**Background**

Singers and players who practise alone need a steady drone behind them. They want a shruti box: a hand-pumped free-reed instrument with no keyboard, on which chosen notes are left sounding. It is played at home and in small halls, carried there by hand, and retuned by a repairer every few years. We expect to sell about 600 a year.

**Goals**

- Thirteen notes a semitone apart, C3 to C4 (130.8 to 261.6 Hz, A = 440 Hz), each within 5 cents on delivery.
- Any note can be switched on or off by touch and stays as set; up to four sound together.
- The sound goes on while the pumping hand returns.
- Pressure at the reeds stays between 0.3 and 0.9 kPa in normal playing.
- One pump stroke delivers at least 1.4 litres, with a hand travel of 80 mm at most.
- Pumping takes no more than 30 N from the fingers at 0.5 kPa.
- One hand pumps while the box stands upright on a table or lap.

**Constraints**

- Closed for carrying, over all fittings and with any handle folded: 420 mm wide, 290 mm high and 105 mm deep at most.
- Mass: 3.5 kg at most.
- It is carried in one hand; the carrying point takes 100 N. Nothing may swing open on the way.
- A 50 N outward pull at the edge of the pumping part, fully open, does no damage.
- A repairer can take out the reeds with a screwdriver, without breaking a glued joint.
- Indoor use, 10 to 35 °C, through dry winters and damp summers.
- Nothing external has to be fitted to it.

**Design reasoning**

## What the air has to do

The sound must outlast each stroke, so the box needs a pump and a store. Three figures govern them: 1.4 litres a stroke, 80 mm of travel and 30 N. Together they call for a large board moved gently. The depth limit of 105 mm then leaves little room for folded bellows.

| Choice | Taken | Alternative | Why it loses |
|---|---|---|---|
| Pump and store | Back to back on a central partition | Side by side | At the full 420 x 290 mm, each gets about half the width and sweeps some 1.1 litres |
| Board motion | Hinged along one edge | Parallel lift | 25 mm of lift would do, but fingers at one edge would tilt the board unless it had guides |
| Store loading | Two V-shaped torsion springs | Straight tension springs | The 21 mm gap grows to 69 mm, so they would stretch to over three times their length |
| Note covers | Eight pointing down, five up, interleaved | One row, all down | Covers need about 26 mm each to turn, so the outer reeds stand 312 mm apart; the folded bellows leave about 285 mm |

The case is 381 x 244 x 76 mm, with rails 10 mm thick. A 12 mm partition stands in the middle. The rear pump board hinges at the bottom, which puts its free edge at the top, under the fingers. The front board hinges at the top, so its weight helps to close it.

## Stroke, volume and hand force

Both boards are 346 x 210 x 9 mm and swing 20 degrees. The free edge is 198 mm from the hinge and travels 2 x 198 x sin 10° = 69 mm.

Between the pleats, the air acts on about 310 x 177 mm. The swept volume is 310 x 177²/2 x 0.35 rad = 1.7 litres; allowing for the pleats drawing in, I estimate 1.6.

A coil spring reopens the pump. It pushes with about 30 N when shut, 60 mm from the hinge, which costs the fingers a little over 9 N. Air at 0.5 kPa adds a little over 12 N, so the hand supplies about 22 N.

## Keeping the pressure even

Each V spring is 2.2 mm wire wound in 16 turns and preloaded by 120 degrees. At 6.5 N·mm per degree and a 100 mm leg, each foot pulls 7.8 N. Full opening winds it only some 28 degrees further, to about 10 N.

Nearly shut, the pressure is 2 x 7.8 N x 140 mm / (310 x 177²/2 mm³) = 0.45 kPa. I estimate 0.79 kPa when full, as the board's weight and the changing pleats add to the spring force.

## Leather that folds and seals

Goatskin 0.5 mm thick makes the bellows. Card ribs stiffen their panels, and separate gussets close the corners. The skin has slack at full opening, where two leather straps per board take the stop. Four tacks in each end of a strap, close behind the fold, resist peeling.

Air enters through the pump board and passes forward through the partition. Each passage has four 16 mm holes under a leather flap. A bevelled guard clamps the flap and limits its lift to 11 degrees.

## Thirteen reeds and their switches

Each brass tongue is riveted over a slot with 0.06 mm of clearance a side. Blade length sets the note: 35.7 mm for C3 and 25.9 mm for C4. The blade is 0.3 mm thick at the root, and its tip thins to 0.18 mm on the highest note. Tips stand 0.4 to 1.1 mm above the frames so that air can start them. Final pitch comes from scraping by hand.

Every reed feeds a 5 x 9 mm port under a swivelling cover. The port is clear at 33 degrees. A spring washer under the cover's screw presses the leather facing to the wood, so it both seals and holds its setting.

Under each frame lies a leather gasket 0.5 mm thick, held by the frame's two screws. A bed of shellac would have to be broken to take out a single reed.

The reeds sit on one removable board, sealed by a leather gasket and ten screws. Two turn buttons hold it alone while the tuner works.

## Pieces and processes at 600 a year

| Pieces | Material | Process | What it asks of the shape |
|---|---|---|---|
| Rails, reed board | Mahogany | Routed, drilled, varnished except on glue faces | Cutter radii; simple rebates |
| Partition, moving boards | Plywood | Routed, drilled, varnished except on glue faces | Stock thickness; blind pilots, so that air cannot leak |
| Battens, rests, guards | Mahogany | Sawn from bevelled strip | One section along the length |
| Button blocks; buttons | Walnut; maple | Routed, drilled | Plain outlines |
| Covers, 7,800 a year | ABS | Injection moulded | 2 degree draft, flat underside |
| Bellows walls, gussets | Leather | Stretched damp over a former | One pull direction |
| Hinges, straps | Leather | Cut, then folded over a form | Straight folds |
| Flaps, gaskets, facings; ribs | Leather; card | Steel-rule die | Flat outlines |
| Reed frames | Brass C360 | Sawn bar, slot milled | One outside size |
| Tongues | Brass C260 | Laser-cut blank, milled cold | Blended root; no heated edge left |
| Corner and inlet plates | Brass C260 | Laser cut, polished | Flat sheet |
| Handle, mounts | Brass CC754S | Investment cast, drilled, polished | One parting plane |
| Coil and V springs | Spring steel | Coiled or bent | Generous bend radii |

Screws, washers, nails, tacks, rivets, screw eyes and the two brass screw-hook latches are bought.

## Building from the partition outward

1. Glue the four rails square.
2. Fit flaps, guards, battens and rests to the partition and pump board.
3. Fit the plates, springs, hinge strips and straps, then hinge both boards to the partition.
4. Rib the bellows walls. Glue them on with the boards open, then lap the gussets over them.
5. Slide this unit into the case and screw it through the rails.
6. Rivet the reeds, screw them down on their gaskets, glue on the board's own gasket, tune, and fit the covers.
7. Screw on the reed board, then add the buttons, latches and handle.

## Check against the brief

| Target | Verdict |
|---|---|
| 13 notes within 5 cents | To be tested; depends on hand tuning |
| Notes switched by touch and staying set | Ports open at 33 degrees; washer grip to be tested |
| Four notes together, sound unbroken | To be tested |
| 0.3 to 0.9 kPa | Missed: 0.45 to 0.79 kPa estimated, to be tested, but pumping against taut straps can pass 0.9 kPa |
| 1.4 litres a stroke | About 1.6 litres estimated; to be tested |
| Travel up to 80 mm | Met: 69 mm |
| 30 N at 0.5 kPa | Met by calculation: about 22 N; about 29 N with the store full |
| One-handed, standing upright | Not shown: the pumping thumb has to brace the case, about 143 mm from the fingers when the pump is open |
| 420 x 290 x 105 mm | Met: 385 x 259 x about 95 mm |
| 3.5 kg | About 2.95 kg estimated; to be weighed |
| Carrying, 100 N | Bow about 43 MPa (100 x 85/4 N·mm over 49 mm³); 25 N per mount screw, whose hold is to be tested |
| Stays shut | A latch holds each board; to be tested |
| 50 N outward pull | About 40 N per strap, or 2 MPa; a pull at one corner can put 80 N, or 4.3 MPa, on one strap; tack hold to be tested. The same pull at the tip of a note cover would break it: 50 x 31 N·mm over 12.5 mm³ is 124 MPa at the pivot, too much for ABS. The brief sets this pull for the pump board only; the buyer has yet to say whether a cover must bear it, which would take a stronger material |
| Reeds removable | Met: ten screws free the board with all its reeds, and two more free a single reed from its gasket. The gasket's seal and the reed's tone are to be tested |
| Dry and damp seasons | To be tested. If its moisture changes by 5%, the reed board moves about 88 x 0.2% x 5 = 0.9 mm between its screw rows, but the holes give only 0.2 mm of play, so they must become slots. So must one hole in each reed frame, as the spacing of its screws changes by 55 x 0.2% x 5 = 0.55 mm |

The narrow base suits carrying, but leaves one-handed pumping open. About 2.95 x 9.81 x 34/244 = 4 N at the top tips the box, far less than the pumping force. Players must try whether one hand can brace and pump; if not, the top rail needs a thumb rest near its rear edge, which would cut the reach to about 75 mm. A wider foot alone would stop the box tipping, but not sliding.

Pumping against taut straps raises the pressure above 0.79 kPa, and the player must ease off to keep it under 0.9 kPa. A spill valve is needed that the front board opens just before its straps tighten. Its size, its place among the reed board, straps and springs, and the slack in its pull have to be worked out; the store will hold slightly less. The latches pass the nails and rail with less than 0.5 mm to spare, so their fit needs care, and its tolerances have to be worked out before release.

The model below still lacks the spill valve and the slots for the reed board's and frames' screws. It can't be released until it has them.

design.py (build123d, millimetres) builds the pieces and their assembly, and ends with product, the parts list, where each made piece names the folder of its shop programs. Its other words: bodies: what moves as one, the first standing still; joins: how the copies of a body hold; joints: a tree, each at 0 in the pose drawn; after: joints that move first; holds_by: the pair that keeps a setting, or hand, or load; stops: copies that meet at the end of a range; springs: their two ends; order: each copy with the way it comes from, and how far; show: about six seconds of the product at work; flexes: a piece that bends as the hinge; slings: cloth or cord fast to two bodies; limbs: a latch, tab or flap that bends as part of its piece; carries: the load of its use; yearly: how many are made in a year; spec: the ratings, loads, sizes and flows of such a product; lead: screwed in along its way. Part 1 of 2:

FILE: design.py
"""Shruti box: 13 free reeds, blown by a pump bellows behind and a reservoir bellows in front."""
from math import asin, atan2, copysign, cos, degrees, radians, sin, sqrt, tan

from build123d import *


# Case
CASE_W, CASE_H, RAIL_T = 381, 244, 10
CASE_D = 76
REBATE, OUTER_R, INNER_R = 5, 4, 1.5
SIDE_RAIL_L = CASE_H - 2 * (RAIL_T - REBATE)
PARTITION_T, PARTITION_PLAY = 12, 0.3
PARTITION_W, PARTITION_H = [size - 2 * (RAIL_T + PARTITION_PLAY) for size in (CASE_W, CASE_H)]
CASE_SCREW_X = 125
CASE_SCREW_L, EDGE_PILOT_DEPTH = 25, 17

# Fasteners
SCREW_D, SCREW_HEAD, SCREW_DOME = 3, 6, 2.1  # DIN 96 round head
WOOD_PITCH = 0.45  # DIN 7998 wood thread: pitch over diameter
CLEAR_D, PILOT_D, SINK_D = 3.2, 2.1, 6.2
WASHER_D, WASHER_H = 6, 0.6  # DIN 137 A spring washer at its working height
NAIL_D, NAIL_L, NAIL_HEAD, NAIL_DOME, NAIL_HOLE, NAIL_PILOT = 1.2, 6, 2.4, 0.9, 1.4, 1
EYE_WIRE, EYE_BORE, EYE_Z, EYE_THREAD, EYE_TIP, EYE_PILOT, EYE_PILOT_DEPTH = 1.5, 3, 5.4, 5.6, 2.4, 1, 6.5  # screw eye 1.5 x 8
TACK_D, TACK_L, TACK_HEAD, TACK_HEAD_T, TACK_HOLE = 1.4, 7, 4, 0.4, 1.6

# Moving boards: Y runs up the board from its hinge line, Z out of the case
BOARD_W, BOARD_H, BOARD_T, BOARD_R = 346, 210, 9, 1.5
BEVEL_W, BEVEL_DEPTH = 8, 2.5
TILT = 2.5  # a shut board stands further out at its free edge
HINGE_Z, MARGIN, HINGE_GAP = 213, 12, 14.7  # hinge line: height, board beyond it, gap to the partition
FREE_EDGE = MARGIN - BOARD_H
SWING = 20  # until the check straps are taut
PLATE_T, PLATE_LOBE, PLATE_LOBE_R, PLATE_R = 0.6, 17, 23, 1
PLATE_NAILS = [(4.5, 4.5), (4.5, 36), (36, 4.5)]

# Bellows, all
SKIN_T, FOLD_R, RIB_T, RIB_MARGIN = 0.5, 0.6, 1, 10.5
BELLOWS_X, BELLOWS_Y, GUSSET = 171, -196, 48
PLEAT, FOLD_LEVEL = 1.8, 0.4  # depth of a pleat over the gap; height of its outer folds over half the gap
LAP, JOGGLE = 10, 0.15  # lap of a gusset on a wall; share of the gusset in which it steps up onto the wall
BATTEN_L, BATTEN_W = 280, 14
REST_L, REST_W, REST_Y = 60, 14, -135
STRAPS_X = (66, 85)  # clear of the reservoir's springs, and of the pump's flap
STRAP_Y, STRAP_W, STRAP_LAP, STRAP_FOLD = -143, 44, 15, 3  # the last: length that the round fold cuts off
TACK_IN = 4  # the tacks stand close behind the fold, where glue alone would peel
STRAP_TACKS = [(x, STRAP_Y - TACK_IN) for x in (-15, -5, 5, 15)]
HINGE_TACKS = [(x, TACK_IN) for x in range(-160, 161, 64)]

# Flap valves, all
FLAP_L, FLAP_W, FLAP_T, FLAP_FIXED, FLAP_LIFT = 120, 42, 0.5, 12, 11
SQUEEZED = 0.85  # what screwed-down leather keeps of its thickness
GUARD_T, GUARD_SCREW_L, GUARD_PILOT_DEPTH = 9.5, 16, 7
VALVE_D, VALVE_HOLES = 16, [(x, -27) for x in (-39, -13, 13, 39)]
GUARD_SCREWS = [(x, -FLAP_FIXED / 2) for x in (-40, 40)]
TRANSFER_Y, INLET_Y = 40, -88  # the flaps' fixed edges, on partition and pump board
GRILLE_L, GRILLE_W, GRILLE_D, GRILLE_PITCH = 120, 32, 4, 5.5
GRILLE_NAILS = [(x, y) for x in (-55, 55) for y in (-11, 11)]

# Springs, all
COIL_D, COIL_WIRE, COIL_TURNS, COIL_FREE, COIL_Y = 25, 1.5, 5, 62, -60
SEAT_D, SEAT_DEPTH = 26, 3
V_WIRE, V_COIL_R, V_TURNS, V_PITCH, V_PRELOAD = 2.2, 5.5, 16, 2.3, 120  # soft and far preloaded, for a steady wind
V_X, V_COIL_Y, V_FOOT_Y, V_FOOT, V_BEND_R = 115, -40, -140, 18, 5
EYES_X, V_SLIDE = (6, 19), 19  # each foot of a V spring is slid into two screw eyes, so far from its leg, and turns there

# Reed board
REED_BOARD_W, REED_BOARD_H, REED_BOARD_T, REED_BOARD_R, REED_BOARD_Y = 262, 98, 10, 1, -78
BOARD_SCREWS = [(x, y) for x in (-114, 0, 114) for y in (-44, 44)] + [(x, y) for x in (-125, 125) for y in (-33.5, 33.5)]
BOARD_SCREW_L, BOARD_PILOT_DEPTH = 18, 7.5  # blind, so that no air leaks
PAD_W, PAD_H, PAD_T = 228, 72, 8
WINDOW_W, WINDOW_H, WINDOW_R, GASKET_T = 234, 75, 4, 1
CELL_L, CELL_W, CELL_DEPTH, STAGGER = 47, 6, 6, 4
PORT_L, PORT_W, PORT_R, PORT_Y, PORT_DEPTH = 9, 5, 1.5, -22.5, 12.5
STACK = SQUEEZED * GASKET_T + REED_BOARD_T  # from the front board's face to the reed board's

# Notes and covers
NOTES = ["C3", "Db3", "D3", "Eb3", "E3", "F3", "Gb3", "G3", "Ab3", "A3", "Bb3", "B3", "C4"]
STEPS = [-7, -6, -5, -4, -3, -1, 0, 1, 2, 3, 4, 5, 7]  # as on a keyboard; even steps point up
STEP_X, PIVOT_Y = 14.6, -0.75
COVER_ARM, COVER_TAIL, COVER_WIDE, COVER_NARROW, COVER_CROWN = 31, 10, 12, 8.5, 0.22
COVER_T, COVER_R, COVER_DRAFT, COVER_CORNER = 3.5, 1.5, 2, 2
FACING_T = 0.5  # soft leather under each cover
COVER_SCREW_L, COVER_PILOT_DEPTH = 12, 8.5
COVER_OPEN, COVER_GAP, COVER_END = 33, 43, 56  # where a cover meets a shut neighbour: usually, beside a gap, at the row's end
WIDER = {"C3": (-COVER_END, COVER_OPEN), "E3": (-COVER_OPEN, COVER_GAP), "F3": (-COVER_GAP, COVER_OPEN),
         "B3": (-COVER_OPEN, COVER_GAP), "C4": (-COVER_GAP, COVER_END)}

# Reeds, all
FRAME_L, FRAME_W, FRAME_T, REED_SCREWS_Y = 62, 12, 3, (-27.5, 27.5)
REED_SCREW_D, REED_SCREW_L, REED_CLEAR_D, REED_PILOT_D, REED_PILOT_DEPTH = 2, 10, 2.2, 1.4, 8
REED_GASKET_T = 0.5  # leather under each frame, so that its screws alone free a reed
TONGUE_W, TONGUE_T, TIP_Y, TIP_R, TONGUE_SWING = 4, 0.3, -23, 1, 4
TIP_TAPER = 0.01  # each semitone's tip is so much thinner, which spreads the bending of the faster tongues
TONGUE_PLAY = 0.06  # a side; the riveted tongue is centred against the light
SET_L = 28  # a tongue of this length is set up by one degree
HEEL_L, HEEL_W, HEEL_T, RIVETS_Y, RIVET_D, RIVET_HOLE = 11.5, 7, 0.8, (4.75, 9.25), 1.5, 1.6
ROOT_R, NECK_L, NECK_R = 4, 2, 2  # the blade blends up to the heel's thickness before it widens
A3_HZ, BRASS_RATE = 220, 580_000  # an even brass tongue sounds at BRASS_RATE x thickness / length squared
TAPER_RISE, ROOT_GIVE = 0.14, 0.8  # a taper raises the note by this power of root over tip; the blend bends like so much more blade

# Turn buttons
BUTTON_X, BLOCK_L, BLOCK_W, BLOCK_R = 141.5, 19, 17.5, 2
BUTTON_W, BUTTON_T, BUTTON_HEEL, BUTTON_REACH, BUTTON_SCREW_L = 10, 4.5, 5.5, 23, 20
BUTTON_NECK, BUTTON_NECK_R, BUTTON_HUMP, BUTTON_HUMP_R, BUTTON_TIP = (7.5, 3), 3, (18.5, 6.5), 8, 3.5

# Latches
LATCH_Z, LATCH_WIRE, LATCH_BEND_R = 37, 3, 3
LATCH_ARM, LATCH_TOE, LATCH_SLOPE, LATCH_CLEAR = 29, 6.5, 8, 0.5
LATCH_PITCH = WOOD_PITCH * LATCH_WIRE
REAR_LATCH_Z, REAR_LATCH_LEAN = 47, 2  # it leans toward its plate, so that its toe clears the rail as it is screwed in
LATCH_DEPTH, LATCH_THREAD, LATCH_BORE, LATCH_BORE_DEPTH, LATCH_PILOT_DEPTH = 23, 13, 2.9, 9, 25

# Handle
KNUCKLE_X, KNUCKLE_W, KNUCKLE_TOP, KNUCKLE_R, KNUCKLE_EDGE = 37.5, 9.5, 10.5, 3.8, 1.2
KNUCKLE_CREST, KNUCKLE_BACK, KNUCKLE_SWEEP_R = 2, 9, 14
BOW_REACH, BOW_END, BOW_GRIP = 29, (7, 6.4), (10, 5)  # sections, wide x thick
PIN_D, PIN_L, PIN_Z, SOCKET_D, SOCKET_DEPTH = 4.5, 6, 4, 5, 6.5
MOUNT_X, MOUNT_W, LUG_H, LUG_R, LUG_TAPER = 47.5, 10, 8.5, 2, 6
MOUNT_L, MOUNT_T, LUG_L, MOUNT_SCREWS_Y, MOUNT_SCREW_L = 32, 2, 12, (-11, 11), 10
DROOP = degrees(asin((PIN_Z - BOW_GRIP[1] / 2) / BOW_REACH))  # the folded bow lies on the rail
RAISED = 94  # the knuckles' heels meet the rail

# Places. The pump is the reservoir turned half round about the case's long axis.
CENTRE = Pos(0, 0, CASE_H / 2)
SIDES = [Location(), CENTRE * Rot(180, 0, 0) * CENTRE.inverse()]
PARTITION = CENTRE * Rot(90, 0, 0) * Pos(0, 0, -PARTITION_T / 2)
WEDGES = [side * Pos(0, -PARTITION_T / 2, HINGE_Z) * Rot(90 - TILT / 2, 0, 0) * Pos(0, 0, HINGE_GAP / 2) for side in SIDES]
TO_BOARD, TO_PARTITION = Pos(0, 0, HINGE_GAP / 2) * Rot(-TILT / 2, 0, 0), Pos(0, 0, -HINGE_GAP / 2) * Rot(TILT / 2, 0, 0)
FRONT, PUMP = BOARDS = [wedge * TO_BOARD for wedge in WEDGES]
CORNERS = [Pos(way * (BOARD_W / 2 - BOARD_R), FREE_EDGE + BOARD_R, BOARD_T) * Rot(0, 0, turn) for way, turn in ((-1, 0), (1, 90))]
TRANSFER, INLET = Pos(0, TRANSFER_Y, PARTITION_T), Pos(0, INLET_Y, 0) * Rot(0, 180, 0)
GRILLE = Pos(0, INLET_Y + VALVE_HOLES[0][1], BOARD_T)
SEAT_Y = CASE_H / 2 - HINGE_Z - COIL_Y  # the pump spring's seat on the partition
KEYS = [Pos(step * STEP_X, 0, 0) * Rot(0, 0, 0 if step % 2 else 180) for step in STEPS]


def spots(places, points):
    """Each of the points at each of the places, as (x, y)."""
    return [tuple((place * Pos(*point)).position)[:2] for place in places for point in points]


def gap(y):
    """The room between partition and shut board, at y from the hinge line."""
    return HINGE_GAP - 2 * y * tan(radians(TILT / 2))


def hertz(note):
    return A3_HZ * 2 ** ((NOTES.index(note) - NOTES.index("A3")) / 12)


def tip_thickness(note):
    return TONGUE_T - TIP_TAPER * NOTES.index(note)


def tongue_length(note):
    rate = BRASS_RATE * (TONGUE_T / tip_thickness(note)) ** TAPER_RISE
    return round(sqrt(rate * TONGUE_T / hertz(note)) - ROOT_GIVE, 1)


def tip_set(note):
    """Degrees. The air bends a long tongue further, and must not shut it in its slot."""
    return round((tongue_length(note) / SET_L) ** 2, 1)


# Case. A rail lies along X with its inner face on z = 0.

TOP_HOLES = [(x, 0) for x in (-CASE_SCREW_X, CASE_SCREW_X)]
MOUNT_PILOTS = [(x, y) for x in (-MOUNT_X, MOUNT_X) for y in MOUNT_SCREWS_Y]
LATCH_PILOTS = [Rot(0, 0, turn) * Pos(CASE_H / 2 - z, -CASE_D / 2, RAIL_T / 2) * Rot(90, -TILT, 90) * Rot(0, -lean, 0)  # tilted with the boards
                for turn, z, lean in ((0, LATCH_Z, 0), (180, REAR_LATCH_Z, REAR_LATCH_LEAN))]
EDGE_PILOTS = [Pos(x, way * PARTITION_H / 2, PARTITION_T / 2) * Rot(-way * 90, 0, 0) for way in (1, -1) for x, _ in TOP_HOLES]
EDGE_PILOTS += [Pos(way * PARTITION_W / 2, 0, PARTITION_T / 2) * Rot(0, way * 90, 0) for way in (-1, 1)]
UP = (Align.CENTER, Align.CENTER, Align.MIN)


def long_rail():
    with BuildPart() as rail:
        Box(CASE_W, CASE_D, RAIL_T, align=UP)
        with GridLocations(CASE_W - RAIL_T, 0, 2, 1):
            Box(RAIL_T, CASE_D, REBATE, align=UP, mode=Mode.SUBTRACT)
        fillet(rail.edges().filter_by(lambda edge: edge.center().Z > REBATE + 1), OUTER_R)
        fillet(rail.edges().filter_by(Axis.X).group_by(Axis.Z)[0], INNER_R)
    return rail.part


def make_top_rail():
    with BuildPart() as rail:
        add(long_rail())
        with Locations(*TOP_HOLES):
            Hole(CLEAR_D / 2)
        with Locations(*MOUNT_PILOTS):
            Hole(PILOT_D / 2)
    return rail.part


def make_bottom_rail():
    with BuildPart() as rail:
        add(long_rail())
        with Locations(*[(x, y, RAIL_T) for x, y in TOP_HOLES]):
            CounterSinkHole(CLEAR_D / 2, SINK_D / 2, counter_sink_angle=90)  # the box stands on this rail
    return rail.part


def make_left_rail():
    with BuildPart() as rail:
        Box(SIDE_RAIL_L, CASE_D, RAIL_T, align=UP)
        fillet(rail.edges().filter_by(Axis.X).group_by(Axis.Z)[-1], OUTER_R)
        fillet(rail.edges().filter_by(Axis.X).group_by(Axis.Z)[0], INNER_R)
        Hole(CLEAR_D / 2)
    return rail.part


def make_right_rail():
    with BuildPart() as rail:
        add(make_left_rail())
        with Locations(*LATCH_PILOTS):
            Hole(PILOT_D / 2, LATCH_PILOT_DEPTH)
            Hole(LATCH_BORE / 2, LATCH_BORE_DEPTH)  # grips the plain shank, which takes the bending
    return rail.part


def make_partition():
    with BuildPart() as partition:
        Box(PARTITION_W, PARTITION_H, PARTITION_T, align=UP)
        with Locations((0, SEAT_Y)):
            Hole(SEAT_D / 2, SEAT_DEPTH)
        with Locations(TRANSFER):
            with Locations(*VALVE_HOLES):
                Hole(VALVE_D / 2)
            with Locations(*GUARD_SCREWS):
                Hole(PILOT_D / 2, GUARD_PILOT_DEPTH)
        with Locations(*EDGE_PILOTS):
            Hole(PILOT_D / 2, EDGE_PILOT_DEPTH)
        with Locations(*PARTITION_EYES):
            Hole(EYE_PILOT / 2, EYE_PILOT_DEPTH)
    return partition.part


# Moving boards

FRONT_PILOTS = spots([Pos(0, REED_BOARD_Y)], BOARD_SCREWS + [(-BUTTON_X, 0), (BUTTON_X, 0)])


def moving_board():
    with BuildPart() as board:
        with Locations((0, MARGIN - BOARD_H / 2)):
            Box(BOARD_W, BOARD_H, BOARD_T, align=UP)
        fillet(board.edges().filter_by(lambda edge: edge.center().Z > 0), BOARD_R)
        with BuildSketch(Plane.YZ):
            Polygon((MARGIN - BEVEL_W, BOARD_T), (MARGIN, BOARD_T - BEVEL_DEPTH), (MARGIN, BOARD_T), align=None)
        extrude(amount=BOARD_W, both=True, mode=Mode.SUBTRACT)
        with Locations(*CORNERS), Locations(*PLATE_NAILS):
            Hole(NAIL_PILOT / 2, NAIL_L)
    return board.part


def make_front_board():
    with BuildPart() as board:
        add(moving_board())
        with BuildSketch(), Locations((0, REED_BOARD_Y)):
            RectangleRounded(WINDOW_W, WINDOW_H, WINDOW_R)
        extrude(amount=BOARD_T, mode=Mode.SUBTRACT)
        with Locations(*[(x, y, BOARD_T) for x, y in FRONT_PILOTS]):
            Hole(PILOT_D / 2, BOARD_PILOT_DEPTH)
        with Locations(*FRONT_EYES):
            Hole(EYE_PILOT / 2, EYE_PILOT_DEPTH)
    return board.part


def make_pump_board():
    with BuildPart() as board:
        add(moving_board())
        with Locations((0, COIL_Y)):
            Hole(SEAT_D / 2, SEAT_DEPTH)
        with Locations(INLET):
            with Locations(*VALVE_HOLES):
                Hole(VALVE_D / 2)
            with Locations(*GUARD_SCREWS):
                Hole(PILOT_D / 2, GUARD_PILOT_DEPTH)
        with Locations(GRILLE), Locations(*GRILLE_NAILS):
            Hole(NAIL_PILOT / 2, NAIL_L)
    return board.part


def make_corner_plate():
    with BuildPart() as plate:
        with BuildSketch() as outline:
            with Locations((0, PLATE_LOBE), (PLATE_LOBE, 0)):
                Circle(PLATE_LOBE_R)
            Rectangle(2 * PLATE_LOBE_R, 2 * PLATE_LOBE_R, align=Align.MIN, mode=Mode.INTERSECT)
            fillet(outline.vertices().filter_by(lambda v: min(v.X, v.Y) < 0.01 or abs(v.X - v.Y) < 0.01), PLATE_R)
            with Locations(*PLATE_NAILS):
                Circle(NAIL_HOLE / 2, mode=Mode.SUBTRACT)
        extrude(amount=PLATE_T)
    return plate.part


def make_inlet_plate():
    with BuildPart() as plate:
        with BuildSketch():
            RectangleRounded(GRILLE_L, GRILLE_W, 3 * PLATE_R)
            with Locations(*[(x, 0) for x, _ in VALVE_HOLES]):
                Circle(GRILLE_D / 2, mode=Mode.SUBTRACT)
                with PolarLocations(GRILLE_PITCH, 6):
                    Circle(GRILLE_D / 2, mode=Mode.SUBTRACT)
            with Locations(*GRILLE_NAILS):
                Circle(NAIL_HOLE / 2, mode=Mode.SUBTRACT)
        extrude(amount=PLATE_T)
    return plate.part


# Bellows. Its pieces are drawn about the plane halfway between partition and board.

def room(y):
    return gap(y) - SKIN_T


def pleats(outer, inner):
    """The zigzag from partition to board. Its free folds point outward, so that the gussets slacken as it opens;
    so do its flanges, which are rubbed down from outside."""
    levels = (-1, -1, -FOLD_LEVEL, 0, FOLD_LEVEL, 1, 1)
    return [Vector(x, y, level * room(y) / 2) for (x, y), level in zip([outer, inner] * 4, levels)]


def across_side(y):
    return pleats((BELLOWS_X, y), (BELLOWS_X - PLEAT * room(y), y))


def across_end(x):
    return pleats((x, BELLOWS_Y), (x, BELLOWS_Y + PLEAT * room(BELLOWS_Y)))


SIDE_Y, END_X = BELLOWS_Y + GUSSET, BELLOWS_X - GUSSET  # where the walls end
AT_HINGE, AT_SIDE, AT_END, AT_FAR_END = across_side(0), across_side(SIDE_Y), across_end(END_X), across_end(-END_X)
AT_CORNER = pleats((BELLOWS_X, BELLOWS_Y), tuple((AT_SIDE[1] + AT_END[1]) / 2)[:2])
JOGGLES = [[a + (b - a) * JOGGLE for a, b in zip(wall_end, AT_CORNER)] for wall_end in (AT_SIDE, AT_END)]
GUSSET_ENDS = [across_side(SIDE_Y + LAP), AT_SIDE, JOGGLES[0], AT_CORNER, JOGGLES[1], AT_END, across_end(END_X - LAP)]
GUSSET_LIFTS = [SKIN_T, SKIN_T, 0, 0, 0, SKIN_T, SKIN_T]
STRAP_L = room(STRAP_Y) - 2 * STRAP_Y * sin(radians(SWING / 2)) + STRAP_FOLD
STRAP_KNEE = STRAP_Y + sqrt(STRAP_L**2 - room(STRAP_Y) ** 2) / 2
STRAP_FOLDS = [(STRAP_Y - STRAP_LAP, -1), (STRAP_Y, -1), (STRAP_KNEE, 0), (STRAP_Y, 1), (STRAP_Y - STRAP_LAP, 1)]
STRAP_EDGES = [[Vector(x, y, level * room(y) / 2) for y, level in STRAP_FOLDS] for x in (STRAP_W / 2, -STRAP_W / 2)]


def across(zigzag):
    return Plane(zigzag[1], x_dir=(0, 0, 1), z_dir=(zigzag[0] - zigzag[1]).cross(Vector(0, 0, 1)))


def fold_line(zigzag, lift=0):
    """The middle of the folded skin in the plane across it, or a line that lies lift further out of the bellows."""
    with BuildLine() as folds:
        FilletPolyline(*[tuple(across(zigzag).to_local_coords(p))[:2] for p in zigzag], radius=FOLD_R + SKIN_T / 2)
    return folds.wire().offset_2d(abs(lift), side=Side.RIGHT if lift > 0 else Side.LEFT, closed=False) if lift else folds.wire()


def pleated(*ends, lifts=(0, 0)):
    lines = [fold_line(zigzag, lift) for zigzag, lift in zip(ends, lifts)]
    with BuildPart() as wall:
        for zigzag, line in zip(ends, lines):
            with BuildSketch(across(zigzag)):
                trace(line.edges(), line_width=SKIN_T)
        loft(ruled=True)
    return wall.part


def make_bellows_side_wall():  # goatskin
    return pleated(AT_HINGE, AT_SIDE)


def make_bellows_end_wall():  # goatskin
    return pleated(AT_END, AT_FAR_END)


def make_bellows_gusset():  # it laps over the outside of both walls, across all their folds and flanges
    return pleated(*GUSSET_ENDS, lifts=GUSSET_LIFTS)


def make_hinge_gusset():  # it laps over the side wall, and turns out flat onto the hinge strip
    line = fold_line(AT_HINGE, SKIN_T)
    lap = pleated(AT_HINGE, across_side(-LAP), lifts=(SKIN_T, SKIN_T))
    with BuildPart() as gusset:
        with BuildSketch(across(AT_HINGE)):
            make_face([*line.edges(), Edge.make_line(line @ 0, line @ 1)])
        extrude(amount=SKIN_T, dir=(0, -1, 0))
        add(lap)
    return gusset.part


def panel(near, far, outer, inner):
    """A wall's panel between two of its folds: X runs along the outer fold, Y toward the inner one."""
    along = far[outer] - near[outer]
    return Plane(near[outer], x_dir=along, z_dir=along.cross(near[inner] - near[outer]))

def rib_corners(near, far):
    corners = [tuple(panel(near, far, 2, 1).to_local_coords(p))[:2] for p in (near[2], far[2], far[1], near[1])]
    return [(v.X, v.Y) for v in Wire.make_polygon(corners).offset_2d(-RIB_MARGIN, Kind.INTERSECTION).vertices()]

def rib_places(near, far):
    """One rib on the inside of each of a wall's four panels."""
    planes = [(panel(near, far, outer, inner), outer - inner) for outer, inner in ((2, 1), (2, 3), (4, 3), (4, 5))]
    return [plane.offset(copysign(SKIN_T + RIB_T, up * plane.z_dir.Z) / 2).location for plane, up in planes]


def rib(near, far):
    corners = rib_corners(near, far)
    with BuildPart() as card:
        with BuildSketch() as outline:
            Polygon(*corners, align=None)
            fillet(outline.vertices(), RIB_T)
        extrude(amount=RIB_T / 2, both=True)
    return card.part


def make_side_rib():
    return rib(AT_HINGE, AT_SIDE)


def make_end_rib():
    return rib(AT_END, AT_FAR_END)


def make_check_strap():
    loop = pleated(*STRAP_EDGES)
    with BuildPart() as strap:
        add(loop)
        with Locations(*STRAP_TACKS):
            Hole(TACK_HOLE / 2)
    return strap.part


def wedge_section(y0, y1):
    return [(y0, -gap(y0) / 2), (y1, -gap(y1) / 2), (y1, gap(y1) / 2), (y0, gap(y0) / 2)]


BATTEN_SECTION, REST_SECTION = wedge_section(-BATTEN_W, 0), wedge_section(REST_Y - REST_W, REST_Y)


def strip(section, length):
    with BuildPart() as wood:
        with BuildSketch(Plane.YZ):
            Polygon(*section, align=None)
        extrude(amount=length / 2, both=True)
    return wood.part


def make_hinge_batten():
    return strip(BATTEN_SECTION, BATTEN_L)


def make_rest_block():
    return strip(REST_SECTION, REST_L)


def make_hinge_strip():  # a channel glued to partition, batten and board, and tacked to the board
    with BuildPart() as hinge:
        with BuildSketch(Plane.YZ) as outside:
            Polygon(*wedge_section(0, MARGIN - 1), align=None)
            fillet(outside.vertices().group_by(Axis.X)[0], FOLD_R + SKIN_T)
        extrude(amount=BELLOWS_X, both=True)
        offset(amount=-SKIN_T, openings=[*hinge.faces().filter_by(Axis.X), hinge.faces().sort_by(Axis.Y)[-1]])
        with Locations(TO_BOARD), Locations(*HINGE_TACKS):
            Hole(TACK_HOLE / 2, 2 * SKIN_T)
    return hinge.part


# Flap valves

GUARD_SECTION = [(0, 0), (0, GUARD_T), (-FLAP_W, GUARD_T), (-FLAP_W, (FLAP_W - FLAP_FIXED) * tan(radians(FLAP_LIFT))), (-FLAP_FIXED, 0)]


def make_flap():
    with BuildPart() as flap:
        with BuildSketch():
            RectangleRounded(FLAP_L, FLAP_W, 2 * FLAP_T, align=(Align.CENTER, Align.MAX))
            with Locations(*GUARD_SCREWS):
                Circle(CLEAR_D / 2, mode=Mode.SUBTRACT)
        extrude(amount=FLAP_T)
    return flap.part


def make_flap_guard():
    with BuildPart() as guard:
        add(strip(GUARD_SECTION, FLAP_L))
        with Locations(*[(x, y, GUARD_T) for x, y in GUARD_SCREWS]):
            CounterSinkHole(CLEAR_D / 2, SINK_D / 2, counter_sink_angle=90)
    return guard.part


# Springs

COIL_L = gap(COIL_Y) + 2 * SEAT_DEPTH - COIL_D * tan(radians(TILT / 2))
V_FOOT_Z = EYE_Z + (EYE_BORE - V_WIRE) / 2  # the foot pulls on the crown of its eyes
V_REACH, V_HALF = V_COIL_Y - V_FOOT_Y, gap(V_FOOT_Y) / 2 - V_FOOT_Z
V_LEG = sqrt(V_REACH**2 + V_HALF**2 - V_COIL_R**2)
V_SPREAD = degrees(atan2(V_HALF, V_REACH) + atan2(V_COIL_R, V_LEG))  # half the angle between the legs
V_WRAP = 360 * V_TURNS + 180 + 2 * V_SPREAD  # the legs cross, so that the swelling reservoir winds the coil tighter
V_WIDTH = V_PITCH * V_WRAP / 360


def make_pump_spring():
    with BuildPart() as spring:
        Cylinder(COIL_D / 2, COIL_L, align=UP)
        Hole(COIL_D / 2 - COIL_WIRE)
    return spring.part


def v_leg(way):
    """From the coil to the tip of the foot that hooks to the board (1) or to the partition (-1)."""
    x, spread = -way * V_WIDTH / 2, radians(V_SPREAD)
    coil, knee = (x, -V_COIL_R * sin(spread), -way * V_COIL_R * cos(spread)), (x, -V_REACH, way * V_HALF)
    return [coil, knee, (x + way * (V_BEND_R + V_FOOT), -V_REACH, way * V_HALF)]


def make_reservoir_spring():  # its turns are drawn as one ring
    with BuildPart() as spring:
        with BuildSketch(Plane.YZ):
            Circle(V_COIL_R + V_WIRE / 2 + 0.02)
            Circle(V_COIL_R - V_WIRE / 2 - 0.02, mode=Mode.SUBTRACT)
        extrude(amount=(V_WIDTH + V_WIRE) / 2 + 0.02, both=True)
        for way in (1, -1):
            with BuildLine() as leg:
                FilletPolyline(*v_leg(way), radius=V_BEND_R)
            with BuildSketch(Plane(leg.line @ 0, z_dir=leg.line % 0)):
                Circle(V_WIRE / 2)
            sweep()
    return spring.part


# Reed board. Its gasket face lies on z = 0.

def make_reed_board():
    with BuildPart() as board:
        Box(REED_BOARD_W, REED_BOARD_H, REED_BOARD_T, align=UP)
        fillet(board.edges().filter_by(lambda edge: edge.center().Z > 0), REED_BOARD_R)
        with BuildSketch():
            RectangleRounded(PAD_W, PAD_H, WINDOW_R)
        extrude(amount=-PAD_T)
        with BuildSketch(Plane.XY.offset(-PAD_T)), Locations(*KEYS), Locations((0, -STAGGER)):
            SlotOverall(CELL_L, CELL_W, rotation=90)
        extrude(amount=CELL_DEPTH, mode=Mode.SUBTRACT)
        with BuildSketch(Plane.XY.offset(REED_BOARD_T)), Locations(*KEYS), Locations((0, PORT_Y)):
            RectangleRounded(PORT_W, PORT_L, PORT_R)
        extrude(amount=-PORT_DEPTH, mode=Mode.SUBTRACT)
        with Locations(*KEYS):
            with Locations((0, PIVOT_Y, REED_BOARD_T)):
                Hole(PILOT_D / 2, COVER_PILOT_DEPTH)
            with Locations(*[(0, y - STAGGER, -PAD_T) for y in REED_SCREWS_Y]):
                Hole(REED_PILOT_D / 2, REED_PILOT_DEPTH)
        with Locations(*BOARD_SCREWS):
            Hole(CLEAR_D / 2)
    return board.part


def make_gasket():
    with BuildPart() as gasket:
        with BuildSketch():
            RectangleRounded(REED_BOARD_W, REED_BOARD_H, REED_BOARD_R)
            RectangleRounded(WINDOW_W, WINDOW_H, WINDOW_R, mode=Mode.SUBTRACT)
            with Locations(*BOARD_SCREWS):
                Circle(CLEAR_D / 2, mode=Mode.SUBTRACT)
        extrude(amount=GASKET_T)
    return gasket.part


def cover_outline():
    wide, narrow = COVER_WIDE / 2, COVER_NARROW / 2
    low, high = COVER_CROWN * COVER_WIDE - COVER_ARM, COVER_TAIL - COVER_CROWN * COVER_NARROW
    with BuildSketch() as outline:
        with BuildLine():
            ThreePointArc((-wide, low), (0, -COVER_ARM), (wide, low))
            Line((wide, low), (narrow, high))
            ThreePointArc((narrow, high), (0, COVER_TAIL), (-narrow, high))
            Line((-narrow, high), (-wide, low))
        make_face()
        fillet(outline.vertices(), COVER_CORNER)
    return outline.sketch


def make_cover():
    outline = cover_outline()
    with BuildPart() as cover:
        extrude(outline, COVER_T, taper=COVER_DRAFT)
        fillet(cover.edges().group_by(Axis.Z)[-1], COVER_R)
        Hole(CLEAR_D / 2)
    return cover.part


def make_cover_facing():
    outline = cover_outline()
    with BuildPart() as facing:
        extrude(outline, FACING_T)
        Hole(CLEAR_D / 2)
    return facing.part


def reed_slot(note):
    """The slot passes the tongue closely, and ends where it is as thick as its heel."""
    length = tongue_length(note) + TONGUE_PLAY + NECK_L
    with BuildSketch() as slot, Locations((0, TIP_Y - TONGUE_PLAY + length / 2)):
        RectangleRounded(TONGUE_W + 2 * TONGUE_PLAY, length, TIP_R + TONGUE_PLAY)
    return slot.sketch


def make_reed_gasket():  # as open as the cell behind it
    with BuildPart() as gasket:
        with BuildSketch():
            Rectangle(FRAME_W, FRAME_L)
            SlotOverall(CELL_L, CELL_W, rotation=90, mode=Mode.SUBTRACT)
            with Locations(*[(0, y) for y in REED_SCREWS_Y]):
                Circle(REED_CLEAR_D / 2, mode=Mode.SUBTRACT)
        extrude(amount=REED_GASKET_T)
    return gasket.part


def make_reed_frame(note):
    slot = reed_slot(note)
    with BuildPart() as frame:
        Box(FRAME_W, FRAME_L, FRAME_T, align=UP)
        extrude(slot, FRAME_T, mode=Mode.SUBTRACT)
        with Locations(*[(0, y) for y in REED_SCREWS_Y]):
            Hole(REED_CLEAR_D / 2)
        with Locations(*[(0, TIP_Y + tongue_length(note) + y) for y in RIVETS_Y]):
            Hole(RIVET_HOLE / 2)
    return frame.part


def tongue_outline(note):
    """The heel lies at +Y of the root, the blade at -Y."""
    blade, heel = TONGUE_W / 2, HEEL_W / 2
    edge = [(blade, -tongue_length(note)), (blade, NECK_L), (heel, NECK_L + heel - blade), (heel, HEEL_L)]
    with BuildSketch() as outline:
        Polygon(*edge, *[(-x, y) for x, y in reversed(edge)], align=None)
        tip, neck, shoulder, end = outline.vertices().group_by(Axis.Y)
        fillet(neck, NECK_R)
        fillet([*tip, *shoulder, *end], TIP_R)
    return outline.sketch


def straight_tongue(note):
    """The thick heel, which the rivets hold still, blends into the tapered blade."""
    outline, length = tongue_outline(note), tongue_length(note)
    blend = sqrt(ROOT_R**2 - (ROOT_R - HEEL_T + TONGUE_T) ** 2)
    with BuildPart() as tongue:
        with BuildSketch(Plane.YZ):
            with BuildLine():
                Polyline((0, TONGUE_T), (-length, tip_thickness(note)), (-length, 0), (HEEL_L, 0), (HEEL_L, HEEL_T), (blend, HEEL_T))
                RadiusArc((blend, HEEL_T), (0, TONGUE_T), ROOT_R)
            make_face()
        extrude(amount=HEEL_W, both=True)
        extrude(outline, FRAME_T, both=True, mode=Mode.INTERSECT)
        with Locations(*[(0, y) for y in RIVETS_Y]):
            Hole(RIVET_HOLE / 2)
    return tongue.part


def make_tongue(note):  # spring-hard strip; the hundredths that the tuner scrapes off are not drawn
    straight, neck = straight_tongue(note), Plane.XZ.offset(-NECK_L)
    with BuildPart() as tongue:
        add(straight)
        blade = split(tongue.part, neck, keep=Keep.TOP, mode=Mode.PRIVATE)
        split(bisect_by=neck, keep=Keep.BOTTOM)
        add(blade.rotate(Axis(neck.origin, (1, 0, 0)), -tip_set(note)))  # set in the thick neck; the tip stands off the frame, so that the reed starts
    return tongue.part


def make_button_block():
    with BuildPart() as block:
        Box(BLOCK_L, BLOCK_W, STACK, align=UP)
        fillet(block.edges().filter_by(Axis.X).group_by(Axis.Z)[-1], BLOCK_R)
        Hole(PILOT_D / 2)
    return block.part


def make_turn_button():  # drawn on its side: Y is its height
    with BuildPart() as button:
        with BuildSketch() as side:
            Polygon((-BUTTON_HEEL, 0), (BUTTON_REACH, 0), (BUTTON_REACH, BUTTON_TIP), BUTTON_HUMP, BUTTON_NECK,
                    (BUTTON_HEEL, BUTTON_T), (-BUTTON_HEEL, BUTTON_T), align=None)
            fillet(side.vertices().sort_by_distance(BUTTON_HUMP)[0], BUTTON_HUMP_R)
            fillet(side.vertices().sort_by_distance(BUTTON_NECK)[0], BUTTON_NECK_R)
        extrude(amount=BUTTON_W / 2, both=True)
        with Locations(Plane.XZ):
            Hole(CLEAR_D / 2)
    return button.part


# Brass fittings

LATCH_LIFT = LATCH_WIRE / 2
LATCH_RISE = LATCH_LIFT + (LATCH_ARM - LATCH_TOE) * tan(radians(LATCH_SLOPE))
LATCH_POINT = 1.2 * LATCH_WIRE
LATCH_PATH = [(0, 0, LATCH_POINT - LATCH_DEPTH), (0, 0, LATCH_RISE), (0, LATCH_TOE - LATCH_ARM, LATCH_LIFT), (0, -LATCH_ARM, LATCH_LIFT)]


def make_latch():  # a screw hook, which cuts its own thread
    with BuildPart() as latch:
        with BuildLine():
            FilletPolyline(*LATCH_PATH, radius=LATCH_BEND_R)
        with BuildSketch(Plane.XY.offset(LATCH_POINT - LATCH_DEPTH)):
            Circle(LATCH_WIRE / 2)
        sweep()
        with Locations((0, 0, -LATCH_DEPTH)):
            Cone(0.1, LATCH_WIRE / 2, LATCH_POINT, align=UP)
    return latch.part


def make_handle():  # folded flat, its pins along X
    with BuildPart() as handle:
        with BuildSketch(Plane.YZ.offset(KNUCKLE_X)):
            with BuildLine():
                heel = Polyline((KNUCKLE_CREST, KNUCKLE_TOP), (-KNUCKLE_R, KNUCKLE_TOP), (-KNUCKLE_R, 0))
                RadiusArc(heel @ 1, (0, -KNUCKLE_R), -KNUCKLE_R)
                neck = Polyline((0, -KNUCKLE_R), (KNUCKLE_BACK, -BOW_END[1] / 2), (KNUCKLE_BACK, BOW_END[1] / 2))
                RadiusArc(neck @ 1, heel @ 0, KNUCKLE_SWEEP_R)
            make_face()
        extrude(amount=KNUCKLE_W / 2, both=True)
        fillet(handle.edges() - handle.edges().filter_by(Axis.X).filter_by(lambda edge: max(edge.center().Y, edge.center().Z) < 1), KNUCKLE_EDGE)
        with BuildSketch(Plane.YZ.offset(KNUCKLE_X)):
            Circle(PIN_D / 2)
        extrude(amount=KNUCKLE_W / 2 + PIN_L)
        mirror(about=Plane.YZ)
        with BuildLine():
            bow = EllipticalCenterArc((0, 0), KNUCKLE_X, BOW_REACH, start_angle=0, arc_size=180)
        for t, (wide, thick) in ((0, BOW_END), (0.5, BOW_GRIP), (1, BOW_END)):
            with BuildSketch(Plane(bow @ t, x_dir=(bow @ t).normalized(), z_dir=bow % t)):
                Ellipse(wide / 2, thick / 2)
        sweep(multisection=True)
    return handle.part


def mount_casting():
    with BuildPart() as mount:
        with BuildSketch():
            Rectangle(MOUNT_W, LUG_L)
        extrude(amount=LUG_H, taper=LUG_TAPER)
        fillet(mount.edges().filter_by(lambda edge: edge.center().Z > 0), LUG_R)
        with BuildSketch():
            RectangleRounded(MOUNT_W, MOUNT_L, 2 * LUG_R)
        extrude(amount=MOUNT_T)
    return mount.part


def make_handle_mount():
    with BuildPart() as mount:
        add(mount_casting())
        with Locations(Pos(-MOUNT_W / 2, 0, PIN_Z) * Rot(0, 90, 0)):
            Hole(SOCKET_D / 2, SOCKET_DEPTH)
        with Locations(*[(0, y) for y in MOUNT_SCREWS_Y]):
            Hole(CLEAR_D / 2)
    return mount.part


# Bought fasteners

def domed(d, length, head, dome):
    with BuildPart() as pin:
        with BuildSketch(Plane.XZ):
            with BuildLine():
                Polyline((0, dome), (0, -length), (0.1, -length), (d / 2, 1.2 * d - length), (d / 2, 0), (head / 2, 0))
                RadiusArc((head / 2, 0), (0, dome), -(head**2 / 4 + dome**2) / (2 * dome))
            make_face()
        revolve(axis=Axis.Z)
    return pin.part


def make_dome_screw(length, d=SCREW_D):
    size = d / SCREW_D
    with BuildPart() as screw:
        add(domed(d, length, SCREW_HEAD * size, SCREW_DOME * size))
        with Locations((0, 0, SCREW_DOME * size / 2)):
            Box(SCREW_HEAD, 0.8 * size, SCREW_DOME, align=UP, mode=Mode.SUBTRACT)
    return screw.part


def make_spring_washer():  # its curve is left out
    with BuildPart() as washer:
        Cylinder(WASHER_D / 2, WASHER_H, align=UP)
        Hole(CLEAR_D / 2)
    return washer.part


def make_wood_screw(length):
    r = SCREW_D / 2
    with BuildPart() as screw:
        with BuildSketch(Plane.XZ):
            Polygon((0, 0), (0, -length), (0.1, -length), (r, 1.2 * SCREW_D - length), (r, -r), (SCREW_D, 0), align=None)
        revolve(axis=Axis.Z)
    return screw.part


def make_nail():
    return domed(NAIL_D, NAIL_L, NAIL_HEAD, NAIL_DOME)


def make_tack():
    with BuildPart() as tack:
        with BuildSketch(Plane.XZ):
            Polygon((0, TACK_HEAD_T), (0, -TACK_L), (0.1, -TACK_L), (TACK_D / 2, 1.2 * TACK_D - TACK_L), (TACK_D / 2, 0),
                    (TACK_HEAD / 2, 0), (TACK_HEAD / 2, TACK_HEAD_T), align=None)
        revolve(axis=Axis.Z)
    return tack.part


def make_rivet():
    grip = FRAME_T + HEEL_T
    with BuildPart() as rivet:
        with BuildSketch(Plane.XZ):
            with BuildLine():
                Polyline((0, 0.9), (0, -grip / 2), (RIVET_D / 2, -grip / 2), (RIVET_D / 2, 0), (1.3, 0))
                RadiusArc((1.3, 0), (0, 0.9), -1.4)
            make_face()
        revolve(axis=Axis.Z)
        mirror(about=Plane.XY.offset(-grip / 2))
    return rivet.part


def make_screw_eye():
    bend = (EYE_BORE + EYE_WIRE) / 2
    foot, opening = EYE_Z - bend, degrees(asin(0.8 * EYE_WIRE / bend))
    down = (Align.CENTER, Align.CENTER, Align.MAX)
    with BuildPart() as eye:
        with Locations((0, 0, foot)):
            Cylinder(EYE_WIRE / 2, foot + EYE_THREAD - EYE_TIP, align=down)
            Sphere(EYE_WIRE / 2)
        with Locations((0, 0, EYE_TIP - EYE_THREAD)):
            Cone(EYE_WIRE / 10, EYE_WIRE / 2, EYE_TIP, align=down)
        with Locations(Location((0, 0, EYE_Z), (90, 0, 0))):
            Torus(bend, EYE_WIRE / 2, major_angle=360 - opening, rotation=(0, 0, -90))
    return eye.part


# Where the copies sit

TOP, BOTTOM = [side * Pos(0, 0, CASE_H - RAIL_T) for side in SIDES]
LEFT, RIGHT = [CENTRE * Rot(0, way * 90, 0) * Pos(0, 0, CASE_W / 2 - RAIL_T) for way in (-1, 1)]
CASE_SCREWS = [PARTITION * pilot * Pos(0, 0, PARTITION_PLAY + RAIL_T) for pilot in EDGE_PILOTS]
HANDS = [Location(), Rot(0, 180, 0)]
WALLS = [wedge * hand for wedge in WEDGES for hand in HANDS]
LININGS = [wall * TO_PARTITION * Pos(0, 0, SQUEEZED * SKIN_T) for wall in WALLS]  # on the leather: partition, front board, partition, pump board
STRAPS = [wedge * Pos(way * x, 0) for wedge, x in zip(WEDGES, STRAPS_X) for way in (-1, 1)]
STRAP_LAPS = [lining * Pos(way * STRAPS_X[n // 2], 0) for n, lining in enumerate(LININGS) for way in (-1, 1)]
VALVES = [PARTITION * TRANSFER, PUMP * INLET]
GUARDS = [valve * Pos(0, 0, SQUEEZED * FLAP_T) for valve in VALVES]
COIL = WEDGES[1] * Pos(0, COIL_Y, -COIL_L / 2)
V_SPRINGS = [WEDGES[0] * Pos(x, V_COIL_Y, 0) for x in (-V_X, V_X)]
EYES = [spring * hand * Pos(V_WIDTH / 2 - x, -V_REACH, -V_HALF) * Rot(TILT / 2, 0, 90) * Pos(0, 0, -V_FOOT_Z)
        for hand in HANDS for spring in V_SPRINGS for x in EYES_X]
PARTITION_EYES, FRONT_EYES = [PARTITION.inverse() * eye for eye in EYES[:4]], [FRONT.inverse() * eye for eye in EYES[4:]]
PLATES = [board * corner for board in BOARDS for corner in CORNERS]
REED_BOARD = FRONT * Pos(0, REED_BOARD_Y, BOARD_T + SQUEEZED * GASKET_T)
COVERS = [REED_BOARD * key * Pos(0, PIVOT_Y, REED_BOARD_T + SQUEEZED * FACING_T) for key in KEYS]

REEDS = {note: REED_BOARD * key * Pos(0, -STAGGER, -PAD_T - SQUEEZED * REED_GASKET_T) * Rot(0, 180, 0) for note, key in zip(NOTES, KEYS)}
ROOTS = {note: REEDS[note] * Pos(0, TIP_Y + tongue_length(note), FRAME_T) for note in NOTES}
BLOCKS = [FRONT * Pos(0, REED_BOARD_Y, BOARD_T) * Rot(0, 0, turn) * Pos(-BUTTON_X, 0, 0) for turn in (0, 180)]
UNDER_TOE = Pos((CASE_W - RAIL_T) / 2 - LATCH_ARM, 0, BOARD_T + PLATE_T)

PLATE_RISE = [(pilot.inverse() * RIGHT.inverse() * board * UNDER_TOE).position.Z for pilot, board in zip(LATCH_PILOTS, BOARDS)]
LATCHES = [RIGHT * LATCH_PILOTS[0] * Pos(0, 0, PLATE_RISE[0] + NAIL_DOME + LATCH_CLEAR),  # open; it clears the plate's nails as it screws shut
           RIGHT * LATCH_PILOTS[1] * Pos(0, 0, PLATE_RISE[1]) * Rot(0, 0, -90)]  # shut; the pump spring presses the plate against it
HANDLE = Pos(0, 0, CASE_H + PIN_Z) * Rot(-DROOP, 0, 0)
MOUNTS = [Pos(0, 0, CASE_H) * Rot(0, 0, turn) * Pos(MOUNT_X, 0, 0) for turn in (180, 0)]


def fix(piece, places, points=((0, 0),), z=0):
    """Copies of one piece at the points of each place."""
    return [place * Pos(x, y, z) * piece for place in places for x, y in points]


def frame(note):
    return REEDS[note] * make_reed_frame(note)


def tongue(note):
    return ROOTS[note] * make_tongue(note)


if __name__ == "__main__":
    assembly = Compound(children=[
        TOP * make_top_rail(),  # Top rail-1
        BOTTOM * make_bottom_rail(),  # Bottom rail-1
        LEFT * make_left_rail(),  # Left rail-1
        RIGHT * make_right_rail(),  # Right rail-1
        PARTITION * make_partition(),  # Partition-1
        *fix(make_dome_screw(CASE_SCREW_L), CASE_SCREWS[:2] + CASE_SCREWS[4:]),  # Case screw
        *fix(make_wood_screw(CASE_SCREW_L), CASE_SCREWS[2:4], z=SCREW_D - SINK_D / 2),  # Bottom screw
        FRONT * make_front_board(),  # Front board-1
        PUMP * make_pump_board(),  # Pump board-1
        *fix(make_corner_plate(), PLATES),  # Corner plate
        PUMP * GRILLE * make_inlet_plate(),  # Inlet plate-1
        *fix(make_nail(), PLATES, PLATE_NAILS, PLATE_T),  # Nail
        *fix(make_nail(), [PUMP * GRILLE], GRILLE_NAILS, PLATE_T),  # Nail
        *fix(make_hinge_batten(), WEDGES),  # Hinge batten
        *fix(make_hinge_strip(), WEDGES),  # Hinge strip
        *fix(make_rest_block(), WEDGES),  # Rest block
        *fix(make_bellows_side_wall(), WALLS),  # Bellows side wall
        *fix(make_bellows_gusset(), WALLS),  # Bellows gusset
        *fix(make_bellows_end_wall(), WEDGES),  # Bellows end wall
        *fix(make_hinge_gusset(), WALLS),  # Hinge gusset
        *fix(make_side_rib(), [wall * place for wall in WALLS for place in rib_places(AT_HINGE, AT_SIDE)]),  # Side rib
        *fix(make_end_rib(), [wedge * place for wedge in WEDGES for place in rib_places(AT_END, AT_FAR_END)]),  # End rib
        *fix(make_check_strap(), STRAPS),  # Check strap
        *fix(make_tack(), STRAP_LAPS, STRAP_TACKS),  # Strap tack
        *fix(make_tack(), LININGS[1::2], HINGE_TACKS),  # Hinge tack
        *fix(make_flap(), VALVES),  # Flap
        *fix(make_flap_guard(), GUARDS),  # Flap guard
        *fix(make_wood_screw(GUARD_SCREW_L), GUARDS, GUARD_SCREWS, GUARD_T + SCREW_D - SINK_D / 2),  # Guard screw
        COIL * make_pump_spring(),  # Pump spring-1
        *fix(make_reservoir_spring(), V_SPRINGS),  # Reservoir spring
        *fix(make_screw_eye(), EYES),  # Screw eye
        REED_BOARD * make_reed_board(),  # Reed board-1
        REED_BOARD * Pos(0, 0, -GASKET_T) * make_gasket(),  # Gasket-1
        *fix(make_dome_screw(BOARD_SCREW_L), [REED_BOARD], BOARD_SCREWS, REED_BOARD_T),  # Board screw
        *fix(make_cover(), COVERS),  # Cover
        *fix(make_cover_facing(), COVERS, z=-FACING_T),  # Cover facing
        *fix(make_spring_washer(), COVERS, z=COVER_T),  # Spring washer
        *fix(make_dome_screw(COVER_SCREW_L), COVERS, z=COVER_T + WASHER_H),  # Cover screw
        *fix(make_reed_gasket(), REEDS.values(), z=-REED_GASKET_T),  # Reed gasket
        frame("C3"),  # Reed frame C3-1
        frame("Db3"),  # Reed frame Db3-1
        frame("D3"),  # Reed frame D3-1
        frame("Eb3"),  # Reed frame Eb3-1
        frame("E3"),  # Reed frame E3-1
        frame("F3"),  # Reed frame F3-1
        frame("Gb3"),  # Reed frame Gb3-1
        frame("G3"),  # Reed frame G3-1
        frame("Ab3"),  # Reed frame Ab3-1
        frame("A3"),  # Reed frame A3-1
        frame("Bb3"),  # Reed frame Bb3-1
        frame("B3"),  # Reed frame B3-1
        frame("C4"),  # Reed frame C4-1
        tongue("C3"),  # Tongue C3-1
        tongue("Db3"),  # Tongue Db3-1
        tongue("D3"),  # Tongue D3-1
        tongue("Eb3"),  # Tongue Eb3-1
        tongue("E3"),  # Tongue E3-1
        tongue("F3"),  # Tongue F3-1
        tongue("Gb3"),  # Tongue Gb3-1
        tongue("G3"),  # Tongue G3-1
        tongue("Ab3"),  # Tongue Ab3-1
        tongue("A3"),  # Tongue A3-1
        tongue("Bb3"),  # Tongue Bb3-1
        tongue("B3"),  # Tongue B3-1
        tongue("C4"),  # Tongue C4-1
        *fix(make_rivet(), ROOTS.values(), [(0, y) for y in RIVETS_Y], HEEL_T),  # Rivet
        *fix(make_dome_screw(REED_SCREW_L, REED_SCREW_D), REEDS.values(), [(0, y) for y in REED_SCREWS_Y], FRAME_T),  # Reed screw
        *fix(make_button_block(), BLOCKS),  # Button block
        *fix(make_turn_button(), [block * Pos(0, 0, STACK) * Rot(90, 0, 0) for block in BLOCKS]),  # Turn button
        *fix(make_spring_washer(), BLOCKS, z=STACK + BUTTON_T),  # Spring washer
        *fix(make_dome_screw(BUTTON_SCREW_L), BLOCKS, z=STACK + BUTTON_T + WASHER_H),  # Button screw
        *fix(make_latch(), LATCHES),  # Latch
        HANDLE * make_handle(),  # Handle-1
        *fix(make_handle_mount(), MOUNTS),  # Handle mount
        *fix(make_dome_screw(MOUNT_SCREW_L), MOUNTS, [(0, y) for y in MOUNT_SCREWS_Y], MOUNT_T),  # Mount screw
    ])


def at(place, x=0, y=0, z=0):
    return list((place * Pos(x, y, z)).position)


def way(place, x=0, y=0, z=1):
    return list(Vector(at(place, x, y, z)) - place.position)


def copies(name, first, last=None):
    return [f"{name}-{n}" for n in (range(first, last + 1) if last else range(1, first + 1))]


def made(name, material, finish, **words):
    return {name: {"folder": name.lower().replace(" ", "_"), "material": material, "finish": finish, **words}}


def dome_screw(length, d=SCREW_D, material="brass"):
    return {"bought": f"slotted round head wood screw {d} x {length}, {material}", "material": material, "finish": material,
            "threads": [{"male": True, "d": d, "pitch": -WOOD_PITCH * d, "from": [0, 0, -length], "to": [0, 0, -d / 2]}]}


def put(names, place=Location(), toward=(0, 0, 1), travel=30):
    return {"put": [names] if isinstance(names, str) else names, "from": way(place, *toward), "travel": travel}


def reed_steps(n, note):
    root = ROOTS[note]
    return [{"group": note, "steps": [{"put": [f"Reed frame {note}-1"]}, put(f"Tongue {note}-1", root), put(copies("Rivet", 2 * n + 1, 2 * n + 2), root)]},
            put(f"Reed gasket-{n + 1}", root), put(f"@{note}", root)]


def leathers(n):
    """A board's hinge and straps are glued and tacked to it on the bench."""
    inside = LININGS[2 * n + 1]
    return [put([f"Hinge strip-{n + 1}", *copies("Check strap", 2 * n + 1, 2 * n + 2)], inside),
            put(copies("Hinge tack", 6 * n + 1, 6 * n + 6) + LAP_TACKS[2 * n + 1], inside)]


def ribbed(wall, ribs, n, place):
    """A wall gets its four ribs on the bench."""
    inside = (-1, 0, 0) if ribs == "Side rib" else (0, 1, 0)
    return {"group": wall, "steps": [{"put": [wall]}, *[put(card, place, inside, 50) for card in copies(ribs, 4 * n + 1, 4 * n + 4)]]}


def bellows_steps(n):
    """The straps are tacked to the partition before the hinge is glued, while the board can be slid clear of them;
    here the tacks come in by the open end, simplified. The skins are then glued from outside."""
    wedge, end = WEDGES[n], f"Bellows end wall-{n + 1}"
    steps = [{"put": LAP_TACKS[2 * n], "path": [way(LININGS[2 * n], z=TACK_L + 1), way(wedge, 0, -80, 0)]},
             ribbed(end, "End rib", n, wedge), put(f"@{end}", wedge, (0, -1, 0), 60)]
    for k in (2 * n, 2 * n + 1):
        side = f"Bellows side wall-{k + 1}"
        steps += [ribbed(side, "Side rib", k, WALLS[k]), put(f"@{side}", WALLS[k], (1, 0, 0), 60),
                  put(f"Bellows gusset-{k + 1}", WALLS[k], (1, -1, 0), 80), put(f"Hinge gusset-{k + 1}", WALLS[k], (1, 0, 0))]
    return steps


FOLDING = [(wall, body, board) for n, (body, board) in enumerate([("front board", "Front board-1"), ("pump board", "Pump board-1")])
           for wall in [f"Bellows end wall-{n + 1}",
                        *[f"{name}-{2 * n + k}" for name in ("Bellows side wall", "Bellows gusset", "Check strap") for k in (1, 2)]]]
LAP_TACKS = [copies("Strap tack", 8 * n + 1, 8 * n + 8) for n in range(len(LININGS))]
REED_PIECES = [f"{piece} {note}-1" for note in NOTES for piece in ("Reed frame", "Tongue")]
DRAWING, BLOWING = {"inlet flap": FLAP_LIFT, "transfer flap": 0}, {"inlet flap": 0, "transfer flap": FLAP_LIFT}
RED_WOOD, AMBER_WOOD = "#903e22 mahogany", "#c87414 teak"

product = {
    "name": "Shruti box",
    "yearly": 600,
    "pieces": {
        **made("Top rail", "mahogany", RED_WOOD), **made("Bottom rail", "mahogany", RED_WOOD), **made("Left rail", "mahogany", RED_WOOD),
        **made("Right rail", "mahogany", RED_WOOD),
        **made("Partition", "plywood", "#54231a mahogany"), **made("Front board", "plywood", AMBER_WOOD), **made("Pump board", "plywood", AMBER_WOOD),
        **made("Corner plate", "brass C260", "brass"), **made("Inlet plate", "brass C260", "brass"),
        **made("Hinge batten", "mahogany", "mahogany"), **made("Rest block", "mahogany", "mahogany"),
        **made("Bellows side wall", "leather", "dark red leather"), **made("Bellows end wall", "leather", "dark red leather"),
        **made("Side rib", "card", "dark red card"), **made("End rib", "card", "dark red card"),
        **made("Bellows gusset", "leather", "brown leather"), **made("Hinge gusset", "leather", "brown leather"),
        **made("Hinge strip", "leather", "brown leather"),
        **made("Check strap", "leather", "brown leather"), **made("Flap", "leather", "brown leather"), **made("Flap guard", "mahogany", "mahogany"),
        **made("Pump spring", "spring steel", "steel"), **made("Reservoir spring", "spring steel", "steel", flexible=True),
        **made("Reed board", "mahogany", "#944a34 mahogany"), **made("Gasket", "leather", "white leather"), **made("Cover", "ABS", "#ecebcd plastic"),
        **made("Cover facing", "leather", "white leather"), **made("Reed gasket", "leather", "white leather"),
